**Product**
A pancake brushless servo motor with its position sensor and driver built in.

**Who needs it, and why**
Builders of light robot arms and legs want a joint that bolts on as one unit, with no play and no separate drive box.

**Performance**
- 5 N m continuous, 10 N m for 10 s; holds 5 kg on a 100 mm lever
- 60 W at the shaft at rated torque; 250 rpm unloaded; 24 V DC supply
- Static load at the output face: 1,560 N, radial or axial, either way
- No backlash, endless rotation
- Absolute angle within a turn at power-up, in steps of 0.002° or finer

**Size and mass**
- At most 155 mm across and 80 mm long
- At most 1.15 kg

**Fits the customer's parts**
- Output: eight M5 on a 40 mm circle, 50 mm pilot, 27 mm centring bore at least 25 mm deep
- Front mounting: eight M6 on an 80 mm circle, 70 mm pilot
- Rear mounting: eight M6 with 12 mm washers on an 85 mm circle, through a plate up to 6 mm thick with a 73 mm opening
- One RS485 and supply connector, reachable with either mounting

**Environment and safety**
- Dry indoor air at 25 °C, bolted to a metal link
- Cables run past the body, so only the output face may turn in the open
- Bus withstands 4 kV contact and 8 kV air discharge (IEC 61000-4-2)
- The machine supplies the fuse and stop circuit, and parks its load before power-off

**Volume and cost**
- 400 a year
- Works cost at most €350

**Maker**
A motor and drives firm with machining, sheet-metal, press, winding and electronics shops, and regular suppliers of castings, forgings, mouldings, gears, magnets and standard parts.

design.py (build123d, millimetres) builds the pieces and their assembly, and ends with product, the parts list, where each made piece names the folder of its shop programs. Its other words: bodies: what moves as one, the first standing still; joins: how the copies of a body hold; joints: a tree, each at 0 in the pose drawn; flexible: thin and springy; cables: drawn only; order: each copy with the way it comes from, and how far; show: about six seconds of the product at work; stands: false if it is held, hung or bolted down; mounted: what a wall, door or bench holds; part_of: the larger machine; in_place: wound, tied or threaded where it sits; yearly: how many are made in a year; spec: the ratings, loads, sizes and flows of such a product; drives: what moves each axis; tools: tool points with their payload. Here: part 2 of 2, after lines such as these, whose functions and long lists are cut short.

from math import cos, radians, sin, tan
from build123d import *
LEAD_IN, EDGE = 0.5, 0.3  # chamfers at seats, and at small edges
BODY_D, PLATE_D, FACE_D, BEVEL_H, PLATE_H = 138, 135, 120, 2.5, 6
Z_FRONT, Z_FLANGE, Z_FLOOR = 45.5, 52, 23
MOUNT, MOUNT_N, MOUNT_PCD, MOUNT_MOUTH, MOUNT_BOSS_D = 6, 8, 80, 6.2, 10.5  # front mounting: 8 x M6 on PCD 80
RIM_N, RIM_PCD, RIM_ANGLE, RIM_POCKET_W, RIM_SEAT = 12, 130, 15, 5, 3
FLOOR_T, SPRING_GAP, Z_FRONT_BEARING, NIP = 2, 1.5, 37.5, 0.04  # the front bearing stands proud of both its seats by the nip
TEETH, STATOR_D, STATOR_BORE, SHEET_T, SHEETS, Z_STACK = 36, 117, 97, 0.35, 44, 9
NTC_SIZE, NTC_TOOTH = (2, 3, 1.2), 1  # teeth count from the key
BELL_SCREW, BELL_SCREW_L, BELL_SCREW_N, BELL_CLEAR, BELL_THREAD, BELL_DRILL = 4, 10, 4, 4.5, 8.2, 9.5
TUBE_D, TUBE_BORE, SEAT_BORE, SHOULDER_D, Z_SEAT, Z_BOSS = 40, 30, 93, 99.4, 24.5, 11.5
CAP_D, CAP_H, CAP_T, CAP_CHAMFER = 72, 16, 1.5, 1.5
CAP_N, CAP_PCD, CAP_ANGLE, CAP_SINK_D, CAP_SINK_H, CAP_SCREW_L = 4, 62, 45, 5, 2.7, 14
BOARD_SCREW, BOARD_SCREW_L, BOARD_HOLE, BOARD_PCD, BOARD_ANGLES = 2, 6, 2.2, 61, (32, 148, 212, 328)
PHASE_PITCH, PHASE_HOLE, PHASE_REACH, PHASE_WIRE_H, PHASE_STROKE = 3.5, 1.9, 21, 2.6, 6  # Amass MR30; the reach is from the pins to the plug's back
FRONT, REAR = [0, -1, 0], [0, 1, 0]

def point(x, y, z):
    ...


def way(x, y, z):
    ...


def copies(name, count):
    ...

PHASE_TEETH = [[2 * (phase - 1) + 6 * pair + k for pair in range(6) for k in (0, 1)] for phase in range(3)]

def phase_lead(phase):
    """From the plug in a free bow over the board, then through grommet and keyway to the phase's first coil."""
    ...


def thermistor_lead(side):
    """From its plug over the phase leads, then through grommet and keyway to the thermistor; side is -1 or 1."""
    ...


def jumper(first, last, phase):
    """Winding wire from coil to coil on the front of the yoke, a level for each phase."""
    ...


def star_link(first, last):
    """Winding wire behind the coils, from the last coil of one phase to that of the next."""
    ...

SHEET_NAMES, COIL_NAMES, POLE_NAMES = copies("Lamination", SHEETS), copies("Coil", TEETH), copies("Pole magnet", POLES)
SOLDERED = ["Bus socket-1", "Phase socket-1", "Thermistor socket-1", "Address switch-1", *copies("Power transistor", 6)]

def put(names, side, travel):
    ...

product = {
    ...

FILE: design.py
    "joins": [
        *[[upper, lower, "glue"] for lower, upper in zip(SHEET_NAMES, SHEET_NAMES[1:])],
        *[[sheet, "Base-1", "glue"] for sheet in SHEET_NAMES[:int((Z_SEAT - LEAD_IN - Z_STACK) / SHEET_T)]],
        *[["Slot insulation-1", sheet, "glue"] for sheet in (SHEET_NAMES[0], SHEET_NAMES[-1])],
        *[[name, "Slot insulation-1", "tie"] for name in COIL_NAMES],  # wound on their teeth and varnished
        ["Thermistor-1", COIL_NAMES[NTC_TOOTH], "glue"],
        ["Rotor ring-1", "Rotor bell-1", "glue"],
        *[[name, "Rotor ring-1", "glue"] for name in POLE_NAMES],
        *[[name, "Hub-1", "press"] for name in ("Dowel-2", "Front bearing inner ring-1", "Rear bearing inner ring-1")],
        ["Dowel-1", "Base-1", "press"],
        ["Magnet carrier-1", "Hub-1", "glue"],
        ["Magnet stem-1", "Magnet carrier-1", "glue"],
        ["Encoder magnet-1", "Magnet stem-1", "glue"],
        *[[name, "Driver board-1", "solder"] for name in ("Encoder chip-1", *SOLDERED)],
        *[[f"{name} plug-1", f"{name} socket-1", "press"] for name in ("Phase", "Thermistor")],
        ["Thermal pad-1", "Driver cover-1", "glue"],
        ["Lead grommet-1", "Base-1", "snap"],
    ],
    "joints": [{"name": "output", "type": "hinge", "on": "stator", "moves": "rotor", "at": point(0, 0, Z_FRONT_BEARING), "axis": FRONT}],
    "drives": [{"joint": "output", "by": ["Lamination-22", "Pole magnet-1"], "rated": 5, "peak": 10, "speed": 1500, "brake": False}],
    "tools": [{"on": "Hub-1", "at": point(0, 0, Z_FLANGE), "payload_kg": 5}],  # an estimate: what the rated torque holds on a 100 mm lever
    # Rails: 24 V (7.4 to 32) from the machine's fused supply at bus socket J1, three 6.5 A pins a pole, 6 A rated and 16 A peak;
    #   6 V, 0.6 A from the step-down converter U2 for the gate drivers; 3.3 V, 0.15 A from U3 for controller, encoder, amplifiers and bus.
    # DC link: 12 ceramic capacitors of 10 uF 63 V, good for 3 A each, share the ripple of 4 A rated and 8 A peak; D1 clamps surges at 53 V.
    # Motor: half bridges Q1 to Q6 with drivers U6 to U8, phase socket J2 (15 A), three AWG 20 PTFE leads to the star winding;
    #   at the crest 7.8 A rated, and 15.6 A for 10 s.
    # Braking: energy goes back to the supply. If that is cut or takes none, the controller's comparator trips at 34 V, below D1's 36.7 V,
    #   and its timer's break state turns on the three low sides: the shorted winding brakes the load and takes its energy.
    # Encoder: U4 on the board's underside, on the controller's SPI; no cable. Thermistor: two AWG 30 leads, socket J3, an ADC input.
    #   From it and the phase currents the controller reckons each phase's temperature; it warns over the bus at 140 C and cuts the current at 155 C.
    # Commands: RS485 at J1, past the TVS array D3 (SM712, -7 to +12 V), through U5. There is no holding brake, fan or stop input: the machine's stop button cuts the 24 V.
    "cables": [
        *[phase_lead(phase) for phase in range(3)],
        *[thermistor_lead(side) for side in (-1, 1)],
        *[jumper(a, b, phase) for phase, teeth in enumerate(PHASE_TEETH) for a, b in zip(teeth, teeth[1:])],
        *[star_link(a[-1], b[-1]) for a, b in zip(PHASE_TEETH, PHASE_TEETH[1:])],
    ],
    "order": [
        {"put": ["Base-1"]},
        put("Dowel-1", FRONT, 10),
        {"group": "wound stator", "steps": [
            {"put": SHEET_NAMES[:1]},
            *[put(sheet, FRONT, 10) for sheet in SHEET_NAMES[1:]],
            {"put": ["Slot insulation-1"], "in_place": "poured"},
            {"put": COIL_NAMES, "in_place": "wound"},
            put("Thermistor-1", REAR, 10)]},
        put("@wound stator", FRONT, 45),  # tested with its plugs on; they go out through the passage
        put("Lead grommet-1", REAR, 15),
        put("Wave spring-1", FRONT, 45),
        {"group": "bell", "steps": [{"put": ["Rotor bell-1"]}, put("Rotor ring-1", REAR, 15), put(POLE_NAMES, REAR, 25)]},
        {"group": "encoder target", "steps": [{"put": ["Magnet carrier-1"]}, put("Magnet stem-1", REAR, 15), put("Encoder magnet-1", REAR, 10)]},
        {"group": "rotor", "steps": [  # every screw in it takes a medium threadlocker
            {"put": ["Hub-1"]},
            put("Dowel-2", REAR, 45),
            put("@encoder target", FRONT, 60),
            put(["Front bearing outer ring-1", "Front bearing inner ring-1"], REAR, 50),
            put("Front cover-1", FRONT, 20),
            put("Bearing retainer-1", REAR, 50),
            put(copies("Retainer screw", MOUNT_N), REAR, 20),
            put("@bell", REAR, 50),
            put(copies("Bell screw", BELL_SCREW_N), REAR, 50),
            put(["Rear bearing outer ring-1", "Rear bearing inner ring-1"], REAR, 20)]},
        put("@rotor", FRONT, 50),
        put(copies("Rim screw", RIM_N), FRONT, 20),
        {"group": "driver", "steps": [{"put": ["Driver board-1"]}, put("Encoder chip-1", FRONT, 10), put(SOLDERED, REAR, 10)]},
        put("@driver", REAR, 20),
        put(copies("Board screw", len(BOARD_ANGLES)), REAR, 20),
        {"put": ["Phase plug-1", "Thermistor plug-1"], "path": [[(PHASE_STROKE + LEAD_IN) * v for v in way(-1, 0, 0)], [8 * v for v in REAR]]},
        {"group": "lid", "steps": [{"put": ["Driver cover-1"]}, put("Thermal pad-1", FRONT, 20)]},
        put("@lid", REAR, 20),
        put(copies("Cover screw", CAP_N), REAR, 20),
    ],
    "show": [
        {"move": {"output": 90}, "seconds": 1},
        {"move": {"output": -90}, "seconds": 1.2},
        {"move": {"output": 0}, "seconds": 0.8},
        {"move": {"output": 720}, "seconds": 3, "steady": True},
    ],
    "stands": False,
    "mounted": ["Base-1"],  # on a plate to 6 mm thick with a 73 mm hole for the driver cover; a thicker mount goes on the front
    "part_of": "robot arm or leg",
    "spec": {
        "size": [BODY_D, Z_FLANGE + CAP_H, BODY_D], "grams": 1147, "volts": 24, "watts": 60,
        "mates": [["Hub-1", "PCD 40"], ["Front cover-1", "PCD 80"], ["Base-1", "PCD 85"]],
        "loads": [{"joint": "output", "newton_metres": 10},
                  *[{"on": "Hub-1", "newtons": 1560, "way": side, "at": point(0, 0, Z_FLANGE)} for side in ([0, 0, -1], FRONT, REAR)]],
    },
}
